**Background**

Carpenters, masons and fitters measure all day with one hand free. They need a pocket-size folding ruler that opens section by section, stays straight when held out over a gap, and folds away again. We want to add a 2 m zigzag folding ruler to our range and expect to make 500,000 a year.

**Goals**

- Measures 2 m from end face to end face, to accuracy class III for length measures: within 1.4 mm over the full length.
- Millimetre marks over the whole length, readable from either edge and whichever way up the ruler lies.
- The user opens only as many sections as the job needs. Each section locks when straight and when folded.
- Fully open and held out level by its first section, it does not fold when on edge and is not damaged when flat.
- A section is pushed out of lock with no more than 3 N at its far end.

**Constraints**

- Folded size: at most 280 mm long, 20 mm wide and 40 mm thick, to suit the rule pocket of work trousers.
- Mass: at most 160 g.
- An end face may be pushed against the work with 100 N, the hand gripping the next section. Nothing may be damaged or stay displaced.
- Each joint lasts 50,000 half turns.
- Used outdoors in damp and dust, and carried in a pocket with other tools.
- It mates with no other product.

**Design reasoning**

## What the open ruler asks of its first joint

The hardest moment is the ruler held out by its first section. At 140 g, nine tenths of it hangs beyond the first joint, with its centre 0.9 m away: 0.126 kg × 9.81 × 0.9 m = 1.11 Nm. On edge, this tries to turn the joint. Held flat, it bends the joint and the slats.

The 3 N push conflicts with this. At 200 mm from the pivot it gives 0.6 Nm, so a joint that yields to it would fold under the ruler's own weight. I put holding straight first; the stiffer push stays open until the buyer has chosen.

The third load is 100 N along the ruler, through an end face and one joint.

## Ten sections, and what they are made of

Wood runs 24 mm past each pivot to house the joint, so the folded length is the pivot pitch plus 48 mm. Each section adds 3.6 mm to the stack.

| Choice | Option | Result |
|---|---|---|
| Sections | 8 | 250 + 48 = 298 mm long: over 280 |
| | 9 or 11 | Fits, but the pitch is 222.2 or 181.8 mm, so joints miss the marks |
| | **10** | 200 mm pitch, 248 mm long, 35.7 mm thick |
| | 12 | 42.9 mm thick: over 40 |
| Slat, 248 × 17 × 3.3 mm blank | Aluminium | 38 g each, against a 16 g share of the mass |
| | Aluminium, 1.2 mm thick | 14 g, but 270 MPa when held flat, and no depth to house a joint |
| | Glass-filled nylon | About 19 g: too heavy |
| | **Beech, grain lengthwise** | About 10 g before cutting |
| Joint | Friction rivet | With a 20 mm disc, 1.11 Nm needs about 1,400 N of clamp, and the user fights it all through the swing |
| | Ring of dimples with 45° flanks | Arm at most 10 mm in a 20 mm width: 0.79 Nm at 62 N of clamp |
| | **Long ridge in a trough** | Arm 13.75 mm: 1.08 Nm at the same clamp |

## A ridge that has to climb to turn

Each joint has two steel plates, face to face. One carries a ridge 31.5 × 10.5 mm at its foot and 0.5 mm high; the other has a matching trough. A spring pulls them together. Turning the joint drives the ridge up its 45° flanks by 0.4 mm. It then rides on the flat face and drops in again half a turn later, so the lock works straight and folded, turning either way.

The trough's mouth is 0.2 mm shorter and narrower than the ridge's foot. The ridge therefore seats on its flanks with the flat faces 0.1 mm apart. That leaves no play, and the spring takes up wear.

The flanks bear where the ridge's straight sides end, 13.75 mm from the pivot. With a friction of 0.12:

- Start of climb: 62 N × 13.75 mm × 1.27 = 1.08 Nm.
- Top of climb: 90 N × 13.75 mm × 1.27 = 1.57 Nm, or an estimated 1.45 Nm once the plates' give is counted.

Flanks of 30° would start to climb at 0.64 Nm and drop the ruler. Flanks of 60° would need 2.9 Nm to open.

## Clamping without squeezing wood

A rivet through both slats would be simpler, but its clamp would pass through 6.6 mm of wood. A 2 % swelling is 0.13 mm, which changes the spring force by about 9 N. I keep the force circuit in steel: the rivet's head pulls on the back of the trough plate, and a leaf spring under its rolled tail presses in the hollow of the ridge.

The leaf is 0.7 mm thick. Its bow is 1.45 mm free, 0.6 mm fitted and 0.2 mm with the joint lifted. At an estimated 72 to 73 N/mm that gives 62 N and 90 N. At full lift a leg sees about 1,140 MPa: 45 N × 7.15 mm ÷ (3.45 × 0.7² ÷ 6 mm³). The edge of the rivet hole is estimated at 1,290 MPa, so the hole is an oval along the leaf, a milder notch than a round one.

The joint hides in a pocket 1.3 mm deep, with a 1.8 mm socket for the rivet. The 3.3 mm slat keeps 1.5 mm of wood over it.

## Holding length under a push

The end flanks resist 62 N × 1.27 = 79 N along the ruler before they climb. For the rest of the 100 N, the ridge plate has a 1.5 mm lug near each end, in a slot 1.6 mm wide in the trough plate. The lugs stop the slide after 0.05 mm, and the flanks draw it back when the load goes. The lugs reach only 0.17 mm into the slots, so they are clear before the ridge is out.

## Gripping a thin slat

Screws and through rivets would break the outer face. Instead, the slat's edges are bevelled 14° at each joint, widest toward the joint face, and the plate's flanges are crimped 5° further, into the wood. This dovetail stops the plate lifting off. Four points at the plate's ends are punched into the walls of pilot holes and clasp the wood along its grain, where it moves least. Their hold is estimated at 140 N.

The seat is longer than the plate, so the assembly fixture sets the pivot by the scale.

## Ends and marks

A steel tip covers the end grain at each end of the ruler, and its outer face is the zero of the scale. Marks are engraved 0.2 mm deep along both edges of both faces, so that they outlast worn paint. That is slower than printing.

The tip's lip reaches 1.5 mm along the scale and would hide the 1 mm mark. The die therefore stamps that mark into the lip, 0.1 mm deep in the 0.3 mm steel, and light paint fills it so that it shows on the black.

Marks alone would leave the user counting, so each centimetre has a printed figure 3 mm high. The centimetre marks leave a band 7 mm wide along the middle of each face, enough for two rows, one upright from each edge. Each row counts from its reader's left. The first slat then carries the same figures as the last, the second the same as the ninth, and so on: five prints for ten slats. The figures wear with the paint; the marks stay.

## Pieces and processes

| Piece | Count | Material | Process and what it asks |
|---|---|---|---|
| Inner slat | 8 | Beech, painted | Sawn from planed strip, routed; pocket corners take a cutter's radius; both ends cut from one zero; marks engraved, figures printed in four versions, two slats of each |
| End slat | 2 | Beech, painted | The same, with one joint, one tip seat and one version of the figures |
| Ridge plate | 9 | Cold-rolled HC420LA strip 0.45 mm, brass finish | Progressive die; one thickness, 45° walls, half-sheared lugs |
| Trough plate | 9 | The same | The same, with slots punched alongside the pivot hole |
| Leaf spring | 9 | Spring steel 0.7 mm, blackened | Blanked, bowed, stress relieved; burr kept off the stretched face |
| Rivet | 9 | C10C, zinc plated | Cold headed; hollow tail |
| Tip | 2 | DC01 strip 0.3 mm, blackened | Progressive die, which also stamps the 1 mm mark; leaves with its tabs splayed; mark filled with light paint after blackening |

At 4.5 million of each joint piece a year, dies and heading tools are justified. No finished parts are bought in, and there are no screws or glue.

## Building from the last slat up

1. Stand a rivet on its head. Add trough plate, ridge plate and spring, then press the spring down and roll the tail over it. Oil the joint.
2. Push the tips on the end slats and close their tabs.
3. Lay the last slat in the fixture. Set a joint on it with its upper plate turned crosswise, punch the points and crimp the flanges.
4. Lay the next slat in the upper plate, in the order and the way round that its figures ask for, fix it the same way and fold it home.
5. Repeat at alternate ends, then open the ruler and check length and snap.

## Check against the brief

| Target | Verdict |
|---|---|
| 2 m within 1.4 mm | To be tested: 10 × 200 mm nominal, but the fixture decides |
| Millimetre marks throughout | Met: the 1 mm mark, which the tip would hide at each end, is stamped into its lip. Over each joint the bevel shortens the millimetre marks from 3 to 1.4 mm. Centimetre figures are printed for both edges of both faces, so the slats have to be built in order |
| Sections open singly, lock straight and folded | Met: each joint turns on its own and seats every half turn |
| Held out on edge | To be tested: the ridge starts to climb at 1.08 Nm, just under the 1.11 Nm load, and lets go near 1.5 Nm, so the joint may give a little and a jolt may fold it. If it does, the leaf's preload or the ridge's arm must grow, and the push with it |
| Held out flat | To be tested: a plate is estimated to yield from 1.6 Nm and a slat to break near 2 Nm. The clamp keeps the plates from tipping apart only up to 62 N × 15.7 mm = 0.97 Nm, so the first joint gapes a little; the sag is still to be worked out |
| Push of 3 N | Missed: 7.3 to 7.9 N, the price of holding straight. Before release the buyer must choose between a push of about 8 N and a joint that holds out only five sections instead of nine (0.07 kg × 9.81 × 0.5 m = 0.34 Nm) |
| 280 × 20 × 40 mm | Met: 248 × 17 × 35.7 mm |
| 160 g | Met: 140 g |
| 100 N on an end | To be tested, mainly the points' hold in the wood |
| 50,000 half turns | To be tested: spring life is estimated at over 100,000, but its stress margin is thin and the flanks are unhardened; their wear must not use up the 0.1 mm between the plates, or the joint gets play |
| Damp and dust | To be tested: paint closes the wood; the joints have oil but no seals |
| Carried with other tools | To be tested: knocks on the slats and tips, and how soon the figures wear off |
| 500,000 a year | Not costed; engraving is the step to watch, then keeping five prints in order |

There is no catch at 90°. Friction alone holds an angle in between, with an estimated two sections standing out at most.

The model doesn't have a lighter joint, which waits for the buyer's choice: its joints are the stiff ones that need a push of about 8 N. The printed figures and the paint in the tips' marks have no shape of their own and aren't drawn. For the plates the model still names S355, not HC420LA.

design.py (build123d, millimetres) builds the pieces and their assembly, and ends with product, the parts list, where each made piece names the folder of its shop programs. Its other words: bodies: what moves as one, the first standing still; joins: how the copies of a body hold; joints: a tree, each at 0 in the pose drawn; after: joints that move first; holds_by: the pair that keeps a setting, or hand, or load; lifted: off the floor for this move; flexible: thin and springy; stops: copies that meet at the end of a range; springs: their two ends; order: each copy with the way it comes from, and how far; show: about six seconds of the product at work; set: formed after fitting; yearly: how many are made in a year; spec: the ratings, loads, sizes and flows of such a product.

FILE: design.py
"""Wooden folding rule, 2 m: ten beech slats, nine hidden snap joints and two steel tips."""
from math import cos, radians, sin, tan

from build123d import *


# Slats
SLATS = 10
PITCH = 200
WIDTH, THICK, EDGE_R = 17, 3.3, 0.5
GAP = 0.3                                   # between slats: only the plates rub
OVERHANG, END_R = 24, 30                    # wood beyond a pivot, and its rounded end
NECK_W, BEVEL = 15.4, 14                    # dovetail at a joint, widest at the joint face
RUNOUT_X, RUNOUT_R = 19.5, 19.1             # where the dovetail runs out, toward the slat's middle
TICK_DEPTH, TICK_ANGLE = 0.2, 60
TICK_MM, TICK_5MM, TICK_CM = 3, 4, 5

# Joint plates. The snap starts to climb at 1.1 Nm and lets go at 1.5 Nm; the open rule, on edge, puts 1.1 Nm on it.
SHEET, BEND_R = 0.45, 0.7
PLATE_L, FLANGE, FLANGE_R = 38, 3.2, 1.4    # FLANGE: unrolled, with its bend
CRIMP = 90 + BEVEL + 5                      # the flanges are closed into the wood
PIVOT_HOLE = 3.2
DETENT_H = 0.5                              # ridge and trough, with flanks of 45 degrees
RIDGE_L, RIDGE_W, RIDGE_R = 31.5, 10.5, 2   # at its foot
WEDGE = 0.1                                 # seated on sides and ends, the plates stay this far apart for wear
TROUGH_L, TROUGH_W, TROUGH_R = RIDGE_L - 2 * WEDGE, RIDGE_W - 2 * WEDGE, 1.5  # at its mouth
LIFT = DETENT_H - WEDGE
LOCK_R, LUG_D, LUG_H = 17.3, 1.5, 0.27      # length lock, for end loads over 80 N; clear at half the lift
SLOT_L, SLOT_W, SLOT_WAIST, SLOT_R = 2.6, 2, 1.6, 0.4  # its wide ends lead the lug into its waist
ANCHOR_Y, ANCHOR_W = 4.5, 2.5               # two at each end, which clasp the wood between them
ANCHOR_L, ANCHOR_R = 1, 0.25                # the point, beyond its bend
ANCHOR_BEND = radians(90) * (BEND_R + SHEET / 2)
SEAT_L, SEAT_DEPTH = 41.5, SHEET - (GAP - WEDGE) / 2  # with room to set the plate by the scale
EASE_L = PLATE_L + 0.5                      # of the seat's edges, under the bends
PLATE_FLAT = NECK_W / 2 - SEAT_DEPTH * tan(radians(BEVEL)) - BEND_R * tan(radians(45 + BEVEL / 2))  # axis to bend

# Hollows under a plate
POCKET_L, POCKET_W, POCKET_R, POCKET_DEPTH = 32, 10.6, 2.1, 1.3
SOCKET_D, SOCKET_DEPTH = 7, 1.8
PILOT_D, PILOT_DEPTH = 2, 2                 # narrower than the anchor, which is punched into its wall
BITE = 0.1                                  # at the anchor's middle; its edges go 0.7 into the wood
PILOT_X = PLATE_L / 2 + BEND_R + BITE + PILOT_D / 2

# Leaf spring: widest at the rivet, with tapered legs that share the bending. About 62 N at rest, 90 N lifted.
SPRING_T = 0.7
SPRING_HOLE_L, SPRING_HOLE_W = 3.8, 2.3     # oval along the leaf, a milder notch than a round hole
HUB_W, WAIST_W, TOE_W = 9.4, 3.6, 1.1
HUB_X, WAIST_X = 2, 5.5
HUB_R, WAIST_R, TOE_R = 1.5, 6, 0.5
SPRING_FLAT, SHIN, FOOT_R = 3.4, 1.2, 2.8
BOW, FREE_BOW, SLOPE = 0.6, 1.45, 6         # its middle above its feet, fitted and free; fitted slope at a foot
SKID_ANGLE, SKID_L = 20, 0.8                # upturned ends that slide without digging in
FOOT_MID_R = FOOT_R + SPRING_T / 2
LEG_MID_R = (BOW - SHIN * sin(radians(SLOPE))) / (1 - cos(radians(SLOPE))) - FOOT_MID_R
SPRING_FOOT = SPRING_FLAT + (LEG_MID_R + FOOT_MID_R) * sin(radians(SLOPE)) + SHIN * cos(radians(SLOPE))
SPRING_END = SPRING_FOOT + FOOT_MID_R * sin(radians(SKID_ANGLE)) + SKID_L * cos(radians(SKID_ANGLE))
SPRING_Z = WEDGE / 2 + SHEET - DETENT_H + BOW  # its seat, above the middle of the joint

# Shoulder rivet; its tail is hollow, so that it rolls over without upsetting the shank
HEAD_D, HEAD_H, SHANK_D = 6, 0.7, PIVOT_HOLE - 0.1
TAIL_D, TAIL_BORE = 2.2, 1.5
CLINCH_D, CLINCH_H = 3.5, 0.3               # wider than the pivot hole
RIVET_CORNER = 0.2
HEAD_Z = -WEDGE / 2 - DETENT_H - SHEET
SHANK_L = SPRING_Z - HEAD_Z                 # sets the spring's preload

# Tip
TIP_T, TIP_BEND_R, TIP_CORNER = 0.3, 0.25, 0.2
LIP, TAB_L, TAB_ROOT_W, TAB_END_W = 1.5, 5.2, 7.2, 5.4
CLAW, CLAW_R = 0.6, 0.15                    # the tab's end, driven into solid wood
TIP_PLAY = 0.05                             # round the tip in its seat
TIP_TICK_DEPTH = 0.1                        # of the 1 mm mark, stamped into the lip
CLAW_BEND_X = TAB_L - TIP_T - CLAW_R


def tick_length(mm):
    return TICK_CM if mm % 10 == 0 else TICK_5MM if mm % 5 == 0 else TICK_MM


def tick(length, depth=TICK_DEPTH):
    """A V-groove from the front edge inward, equally wide at any depth; the face is at z = 0."""
    half = 2 * TICK_DEPTH * tan(radians(TICK_ANGLE / 2))
    with BuildPart() as groove:
        with BuildSketch(Plane.XZ.offset(WIDTH / 2 - length)):
            Polygon((0, -depth), (half, depth), (-half, depth), align=None)
        extrude(amount=length + EDGE_R)
    return groove.part


def joint_cuts():
    """What a joint takes out of a slat: pivot at the origin, joint face at z = 0, slat's end toward +x."""
    with BuildPart() as cuts:
        # dovetail on both edges
        with BuildSketch():
            with Locations([((OVERHANG - RUNOUT_X) / 2, side * (NECK_W / 2 + RUNOUT_R)) for side in (1, -1)]):
                SlotCenterToCenter(OVERHANG + RUNOUT_X, 2 * RUNOUT_R)
        extrude(amount=-THICK, taper=-BEVEL)
        # seat of the plate, its edges eased for the bends
        with BuildSketch():
            Rectangle(SEAT_L, WIDTH)
        extrude(amount=-SEAT_DEPTH)
        with BuildSketch(Plane.YZ):
            ease = WIDTH / 2 - PLATE_FLAT
            edge = [(PLATE_FLAT, -SEAT_DEPTH), (WIDTH / 2, -SEAT_DEPTH - ease), (WIDTH / 2, 0)]
            Polygon(*edge, *[(-y, z) for y, z in reversed(edge)], align=None)
        extrude(amount=EASE_L / 2, both=True)
        # pocket for trough or spring, socket for the rivet, pilots for the anchors
        with BuildSketch():
            RectangleRounded(POCKET_L, POCKET_W, POCKET_R)
        extrude(amount=-POCKET_DEPTH)
        with BuildSketch():
            Circle(SOCKET_D / 2)
        extrude(amount=-SOCKET_DEPTH)
        with BuildSketch():
            with GridLocations(2 * PILOT_X, 2 * ANCHOR_Y, 2, 2):
                Circle(PILOT_D / 2)
        extrude(amount=-PILOT_DEPTH)
    return cuts.part


def tip_plan(tab_end, play=0):
    """Corners of the tip's lip and tab, seen on the slat's face."""
    half = [(0, WIDTH / 2), (LIP + play, WIDTH / 2), (LIP + play, TAB_ROOT_W / 2 + play),
            (CLAW_BEND_X, TAB_END_W / 2 + play), (tab_end, TAB_END_W / 2 + play)]
    return [(x, -y) for x, y in half] + half[::-1]


def tip_cuts():
    """What the tip takes out of one face: zero of the scale at the origin, the face at z = 0."""
    with BuildPart() as cuts:
        with BuildSketch():
            Polygon(*tip_plan(TAB_L + TIP_PLAY, TIP_PLAY), align=None)
        extrude(amount=-TIP_T)
        # corner eased for the tip's bend
        with BuildSketch(Plane.XZ):
            with Locations((TIP_T, -TIP_T)):
                RegularPolygon(TIP_BEND_R, 4)
        extrude(amount=WIDTH / 2, both=True)
    return cuts.part


def slat(tipped):
    """Scale along the whole slat, counted from x = 0. A joint on top at x = PITCH; at x = 0 a tip, or a joint underneath."""
    start, end = TIP_T if tipped else -OVERHANG, PITCH + OVERHANG
    faces = [Rot(X=turn) * Pos(Z=THICK / 2) for turn in (0, 180)]
    turned_over = Pos(Z=-THICK / 2) * Rot(Y=180)
    with BuildPart() as wood:
        with BuildSketch(Plane.YZ.offset(start)):
            RectangleRounded(WIDTH, THICK, EDGE_R)
        extrude(amount=end - start)
        with BuildSketch():
            with Locations((PITCH / 2, 0)):
                SlotOverall(PITCH + 2 * OVERHANG, 2 * END_R)
        extrude(amount=THICK, both=True, mode=Mode.INTERSECT)
        with Locations(Pos(PITCH, 0, THICK / 2), *([] if tipped else [turned_over])):
            add(joint_cuts(), mode=Mode.SUBTRACT)
        if tipped:
            with Locations(faces):
                add(tip_cuts(), mode=Mode.SUBTRACT)
        # millimetre scale along both edges of both faces
        ticks = {length: tick(length) for length in (TICK_MM, TICK_5MM, TICK_CM)}
        add([face * Pos(X=mm) * Rot(Z=edge) * ticks[tick_length(mm)]
             for face in faces for edge in (0, 180) for mm in range(int(start) + 1, end)], mode=Mode.SUBTRACT)
    return wood.part


def make_inner_slat():
    return slat(tipped=False)


def make_end_slat():
    return slat(tipped=True)


def flange_leg(angle):
    return FLANGE - radians(angle) * (BEND_R + SHEET / 2)


def anchor(punched):
    """A pointed tab on the plate's end at x = 0: flat as stamped, turned into the wood once the plate is in place."""
    with BuildPart() as tab:
        if punched:
            with BuildSketch(Plane.XZ):
                with BuildLine():
                    JernArc((0, SHEET / 2), (1, 0), BEND_R + SHEET / 2, 90)
                trace(line_width=SHEET)
            extrude(amount=ANCHOR_W / 2, both=True)
            root = Plane((BEND_R + SHEET, 0, BEND_R + SHEET), x_dir=(0, 0, 1), z_dir=(-1, 0, 0))
        else:
            Box(ANCHOR_BEND, ANCHOR_W, SHEET, align=(Align.MIN, Align.CENTER, Align.MIN))
            root = Plane((ANCHOR_BEND, 0, 0))
        with BuildSketch(root) as point:
            Polygon((0, -ANCHOR_W / 2), (ANCHOR_L, 0), (0, ANCHOR_W / 2), align=None)
            fillet(point.vertices().sort_by(Axis.X)[-1], ANCHOR_R)
        extrude(amount=SHEET)
    return tab.part


def channel(angle, punched):
    """What both plates share: sliding face at z = 0, flanges and anchors toward +z."""
    with BuildPart() as plate:
        with BuildSketch(Plane.YZ):
            with BuildLine():
                web = Line((0, SHEET / 2), (PLATE_FLAT, SHEET / 2))
                bend = JernArc(web @ 1, web % 1, BEND_R + SHEET / 2, angle)
                PolarLine(bend @ 1, flange_leg(angle), angle)
            trace(line_width=SHEET)
            mirror(about=Plane.YZ)
        extrude(amount=PLATE_L / 2, both=True)
        fillet(plate.edges().filter_by(lambda e: abs(e.length - SHEET) < 0.01).group_by(Axis.Z)[-1], FLANGE_R)
        with Locations([Rot(Z=end) * Pos(PLATE_L / 2, y) for end in (0, 180) for y in (ANCHOR_Y, -ANCHOR_Y)]):
            add(anchor(punched))
    return plate.part


def make_ridge_plate(angle=CRIMP, punched=True):
    with BuildPart() as plate:
        add(channel(angle, punched))
        for z, mode in ((0, Mode.ADD), (SHEET, Mode.SUBTRACT)):
            with BuildSketch(Plane.XY.offset(z)):
                RectangleRounded(RIDGE_L, RIDGE_W, RIDGE_R)
            extrude(amount=-DETENT_H, taper=45, mode=mode)
            # half-sheared lugs
            with BuildSketch(Plane.XY.offset(z)):
                with PolarLocations(LOCK_R, 2):
                    Circle(LUG_D / 2)
            extrude(amount=-LUG_H, mode=mode)
        Hole(PIVOT_HOLE / 2)
    return plate.part


def slot_plan():
    """Corners of a lug's slot, about its middle."""
    half = [(SLOT_W / 2, -SLOT_L / 2), (SLOT_WAIST / 2, 0), (SLOT_W / 2, SLOT_L / 2)]
    return half + [(-x, -y) for x, y in half]


def make_trough_plate(angle=CRIMP, punched=True):
    with BuildPart() as plate:
        add(channel(angle, punched))
        for z, mode in ((SHEET, Mode.ADD), (0, Mode.SUBTRACT)):
            with BuildSketch(Plane.XY.offset(z)):
                RectangleRounded(TROUGH_L, TROUGH_W, TROUGH_R)
            extrude(amount=DETENT_H, taper=45, mode=mode)
        # waisted slots for the lugs
        with BuildSketch() as slots:
            with PolarLocations(LOCK_R, 2):
                Polygon(*slot_plan(), align=None)
            fillet(slots.vertices(), SLOT_R)
        extrude(amount=SHEET, mode=Mode.SUBTRACT)
        Hole(PIVOT_HOLE / 2)
    return plate.part


def spring_plan(end):
    """Corners of the spring's outline, each with its radius."""
    quarter = [(end, TOE_W / 2, TOE_R), (WAIST_X, WAIST_W / 2, WAIST_R), (HUB_X, HUB_W / 2, HUB_R)]
    half = quarter + [(-x, y, radius) for x, y, radius in reversed(quarter)]
    return half + [(-x, -y, radius) for x, y, radius in half]


def make_leaf_spring():
    """As fitted; the underside of its middle is at z = 0."""
    with BuildPart() as spring:
        with BuildSketch(Plane.XZ):
            with BuildLine():
                middle = Line((0, SPRING_T / 2), (SPRING_FLAT, SPRING_T / 2))
                leg = JernArc(middle @ 1, middle % 1, LEG_MID_R, -SLOPE)
                shin = PolarLine(leg @ 1, SHIN, -SLOPE)
                foot = JernArc(shin @ 1, shin % 1, FOOT_MID_R, SLOPE + SKID_ANGLE)
                PolarLine(foot @ 1, SKID_L, SKID_ANGLE)
            trace(line_width=SPRING_T)
            mirror(about=Plane.YZ)
        extrude(amount=HUB_W, both=True)
        with BuildSketch() as plan:
            Polygon(*[(x, y) for x, y, _ in spring_plan(SPRING_END)], align=None)
            for x, y, radius in spring_plan(SPRING_END):
                fillet(plan.vertices().sort_by_distance((x, y, 0))[0], radius)
            Ellipse(SPRING_HOLE_L / 2, SPRING_HOLE_W / 2, mode=Mode.SUBTRACT)
        extrude(amount=THICK, both=True, mode=Mode.INTERSECT)
    return spring.part


def rivet_profile(clinched):
    """Radius and height of each corner; the head bears at z = 0 and the shank points down."""
    neck, tail, bore = -SHANK_L - SPRING_T, TAIL_D / 2, TAIL_BORE / 2
    body = [(0, HEAD_H), (HEAD_D / 2 - RIVET_CORNER, HEAD_H), (HEAD_D / 2, HEAD_H - RIVET_CORNER), (HEAD_D / 2, 0),
            (SHANK_D / 2, 0), (SHANK_D / 2, -SHANK_L), (tail, -SHANK_L)]
    if clinched:
        body += [(tail, neck), (CLINCH_D / 2, neck), (CLINCH_D / 2, neck - CLINCH_H), (tail, neck - CLINCH_H)]
    else:
        proud = CLINCH_H * (CLINCH_D ** 2 / 4 - (tail ** 2 + tail * bore + bore ** 2) / 3) / (tail ** 2 - bore ** 2)
        body += [(tail, neck - proud), (bore, neck - proud)]
    return body + [(bore, neck), (0, neck + bore / 2)]


def make_rivet(clinched=True):
    with BuildPart() as rivet:
        with BuildSketch(Plane.XZ):
            Polygon(*rivet_profile(clinched), align=None)
        revolve(axis=Axis.Z)
    return rivet.part


def make_tip(splay=0):
    """The measuring face is at x = 0. Before staking, the tabs stand open by splay degrees."""
    with BuildPart() as tip:
        with BuildSketch(Plane.XZ):
            with BuildLine():
                wall = Line((TIP_T / 2, 0), (TIP_T / 2, THICK / 2 - TIP_T - TIP_BEND_R))
                corner = JernArc(wall @ 1, wall % 1, TIP_BEND_R + TIP_T / 2, splay - 90)
                tab = PolarLine(corner @ 1, CLAW_BEND_X - TIP_T - TIP_BEND_R, splay)
                hook = JernArc(tab @ 1, tab % 1, CLAW_R + TIP_T / 2, -90)
                PolarLine(hook @ 1, CLAW, splay - 90)
            trace(line_width=TIP_T)
            mirror(about=Plane.XZ)
        extrude(amount=WIDTH / 2, both=True)
        with BuildSketch() as plan:
            Polygon(*tip_plan(TAB_L + CLAW), align=None)
            fillet(plan.vertices().filter_by_position(Axis.X, LIP, LIP), TIP_CORNER)
        extrude(amount=THICK, both=True, mode=Mode.INTERSECT)
        # 1 mm mark along both edges of both faces; it swings with the splayed tabs about their bend
        mark, bend = tick(TICK_MM, TIP_TICK_DEPTH), TIP_T + TIP_BEND_R
        place = Pos(bend, 0, THICK / 2 - bend) * Rot(Y=-splay) * Pos(1 - bend, 0, bend)
        add([Rot(X=turn) * place * Rot(Z=edge) * mark for turn in (0, 180) for edge in (0, 180)], mode=Mode.SUBTRACT)
    return tip.part


# Slats count from the top; joint n lies under slat n, the odd ones at the far end.
JOINTS = range(1, SLATS)


def slat_place(n):
    return Pos(Z=THICK / 2 + (SLATS - n) * (THICK + GAP)) * Rot(X=180 * (n % 2))


def pivot(n, x=0, z=0):
    return [PITCH * (n % 2) + x, 0, (SLATS - n) * (THICK + GAP) - GAP / 2 + z]


if __name__ == "__main__":
    inner_slat, end_slat, tip = make_inner_slat(), make_end_slat(), make_tip()
    ridge_plate, trough_plate = make_ridge_plate(), make_trough_plate()
    leaf_spring, rivet = make_leaf_spring(), make_rivet()
    assembly = Compound(children=[
        *[slat_place(n) * end_slat for n in (1, SLATS)],  # End slat
        *[slat_place(n) * inner_slat for n in range(2, SLATS)],  # Inner slat
        *[slat_place(n) * tip for n in (1, SLATS)],  # Tip
        *[Pos(*pivot(n, z=WEDGE / 2)) * ridge_plate for n in JOINTS],  # Ridge plate
        *[Pos(*pivot(n, z=-WEDGE / 2)) * Rot(X=180) * trough_plate for n in JOINTS],  # Trough plate
        *[Pos(*pivot(n, z=SPRING_Z)) * leaf_spring for n in JOINTS],  # Leaf spring
        *[Pos(*pivot(n, z=HEAD_Z)) * Rot(X=180) * rivet for n in JOINTS],  # Rivet
    ])

SLAT = {1: "End slat-1", SLATS: "End slat-2", **{n: f"Inner slat-{n - 1}" for n in range(2, SLATS)}}
TIP = {1: "Tip-1", SLATS: "Tip-2"}
UP = [0, 0, 1]


def carried_by(n):
    """Slat n with its plates and its tip."""
    return ([SLAT[n]] + ([f"Ridge plate-{n}"] if n < SLATS else []) + ([f"Trough plate-{n - 1}"] if n > 1 else [])
            + ([TIP[n]] if n in TIP else []))


def fit_slat(n):
    """Slat n comes from above; an end slat gets its tip first."""
    if n not in TIP:
        return [{"put": [SLAT[n]], "from": UP, "travel": 10}]
    return [{"group": f"tipped slat {n}", "steps": [{"put": [SLAT[n]]}, {"put": [TIP[n]], "from": [-1, 0, 0], "travel": 10}]},
            {"put": [f"@tipped slat {n}"], "from": UP, "travel": 10}]


def fit_joint(n):
    """Joint n is riveted aside, then crimped on the slat below it."""
    unit = [{"put": [f"{piece}-{n}"], "from": UP, "travel": 10} for piece in ("Trough plate", "Ridge plate", "Leaf spring")]
    return [{"group": f"joint {n}", "steps": [{"put": [f"Rivet-{n}"]}, *unit]},
            {"put": [f"@joint {n}"], "from": UP, "travel": 10}]


def snap(joints, height):
    """The ridges climb out of their troughs, or drop home."""
    return {"move": {f"lift {n}": height for n in joints}, "seconds": 0.1}


def swing(joints, angle, seconds):
    return {"move": {f"fold {n}": -angle * (-1) ** n for n in joints}, "seconds": seconds}


product = {
    "name": "Wooden folding rule, 2 m",
    "yearly": 500000,
    "pieces": {
        "End slat": {"folder": "end_slat", "material": "beech", "finish": "#e6cd78 paint"},
        "Inner slat": {"folder": "inner_slat", "material": "beech", "finish": "#e6cd78 paint"},
        "Tip": {"folder": "tip", "material": "steel DC01", "finish": "blackened steel", "set": True},
        "Ridge plate": {"folder": "ridge_plate", "material": "structural steel S355", "finish": "brass", "set": True},
        "Trough plate": {"folder": "trough_plate", "material": "structural steel S355", "finish": "brass", "set": True},
        "Leaf spring": {"folder": "leaf_spring", "material": "spring steel", "finish": "blackened steel", "flexible": True},
        "Rivet": {"folder": "rivet", "material": "cold-heading steel C10C", "finish": "zinc steel", "set": True},
    },
    "bodies": {**{f"slat {n}": carried_by(n) for n in range(SLATS, 0, -1)},
               **{f"pivot {n}": [f"Rivet-{n}", f"Leaf spring-{n}"] for n in JOINTS}},
    # A fixture holds each plate in register with the scale, the other plate turned crosswise, while its anchors are
    # punched into the wood and its flanges crimped. Closing a tip's tabs drives their claws into the wood.
    "joins": [*[[f"Ridge plate-{n}", SLAT[n], "crimp"] for n in JOINTS],
              *[[f"Trough plate-{n}", SLAT[n + 1], "crimp"] for n in JOINTS],
              *[[f"Rivet-{n}", f"Leaf spring-{n}", "stake"] for n in JOINTS],
              *[[TIP[n], SLAT[n], "stake"] for n in TIP]],
    "joints": [joint for n in reversed(JOINTS) for joint in (
        {"name": f"fold {n}", "type": "hinge", "on": f"slat {n + 1}", "moves": f"pivot {n}", "at": pivot(n), "axis": UP,
         "after": {f"lift {n}": LIFT}, "holds_by": [f"Ridge plate-{n}", f"Trough plate-{n}"], "lifted": True},
        {"name": f"lift {n}", "type": "slide", "on": f"pivot {n}", "moves": f"slat {n}", "at": pivot(n), "axis": UP,
         "range": [0, BOW]})],
    "stops": [{"joint": f"lift {n}", "at": 0, "between": [f"Ridge plate-{n}", f"Trough plate-{n}"]} for n in JOINTS],
    "springs": [{"copy": f"Leaf spring-{n}", "from": [f"pivot {n}", pivot(n, z=SPRING_Z)],
                 "to": [f"slat {n}", pivot(n, SPRING_FOOT, SPRING_Z - BOW)]} for n in JOINTS],
    "order": fit_slat(SLATS) + [step for n in reversed(JOINTS) for step in fit_joint(n) + fit_slat(n)],
    "show": [snap([1], LIFT), swing([1], 180, 1.2), snap([1], 0), snap([2], LIFT), swing([2], 180, 1.2), snap([2], 0),
             snap(JOINTS[2:], LIFT), swing(JOINTS[2:], 25, 1), snap([1, 2], LIFT), swing(JOINTS, 0, 2), snap(JOINTS, 0)],
    "spec": {"size": [PITCH + 2 * OVERHANG, WIDTH, SLATS * (THICK + GAP) - GAP], "grams": 140,
             "loads": [{"on": "Tip-1", "newtons": 100, "way": [1, 0, 0]}]},   # the tip pushed against the work
}
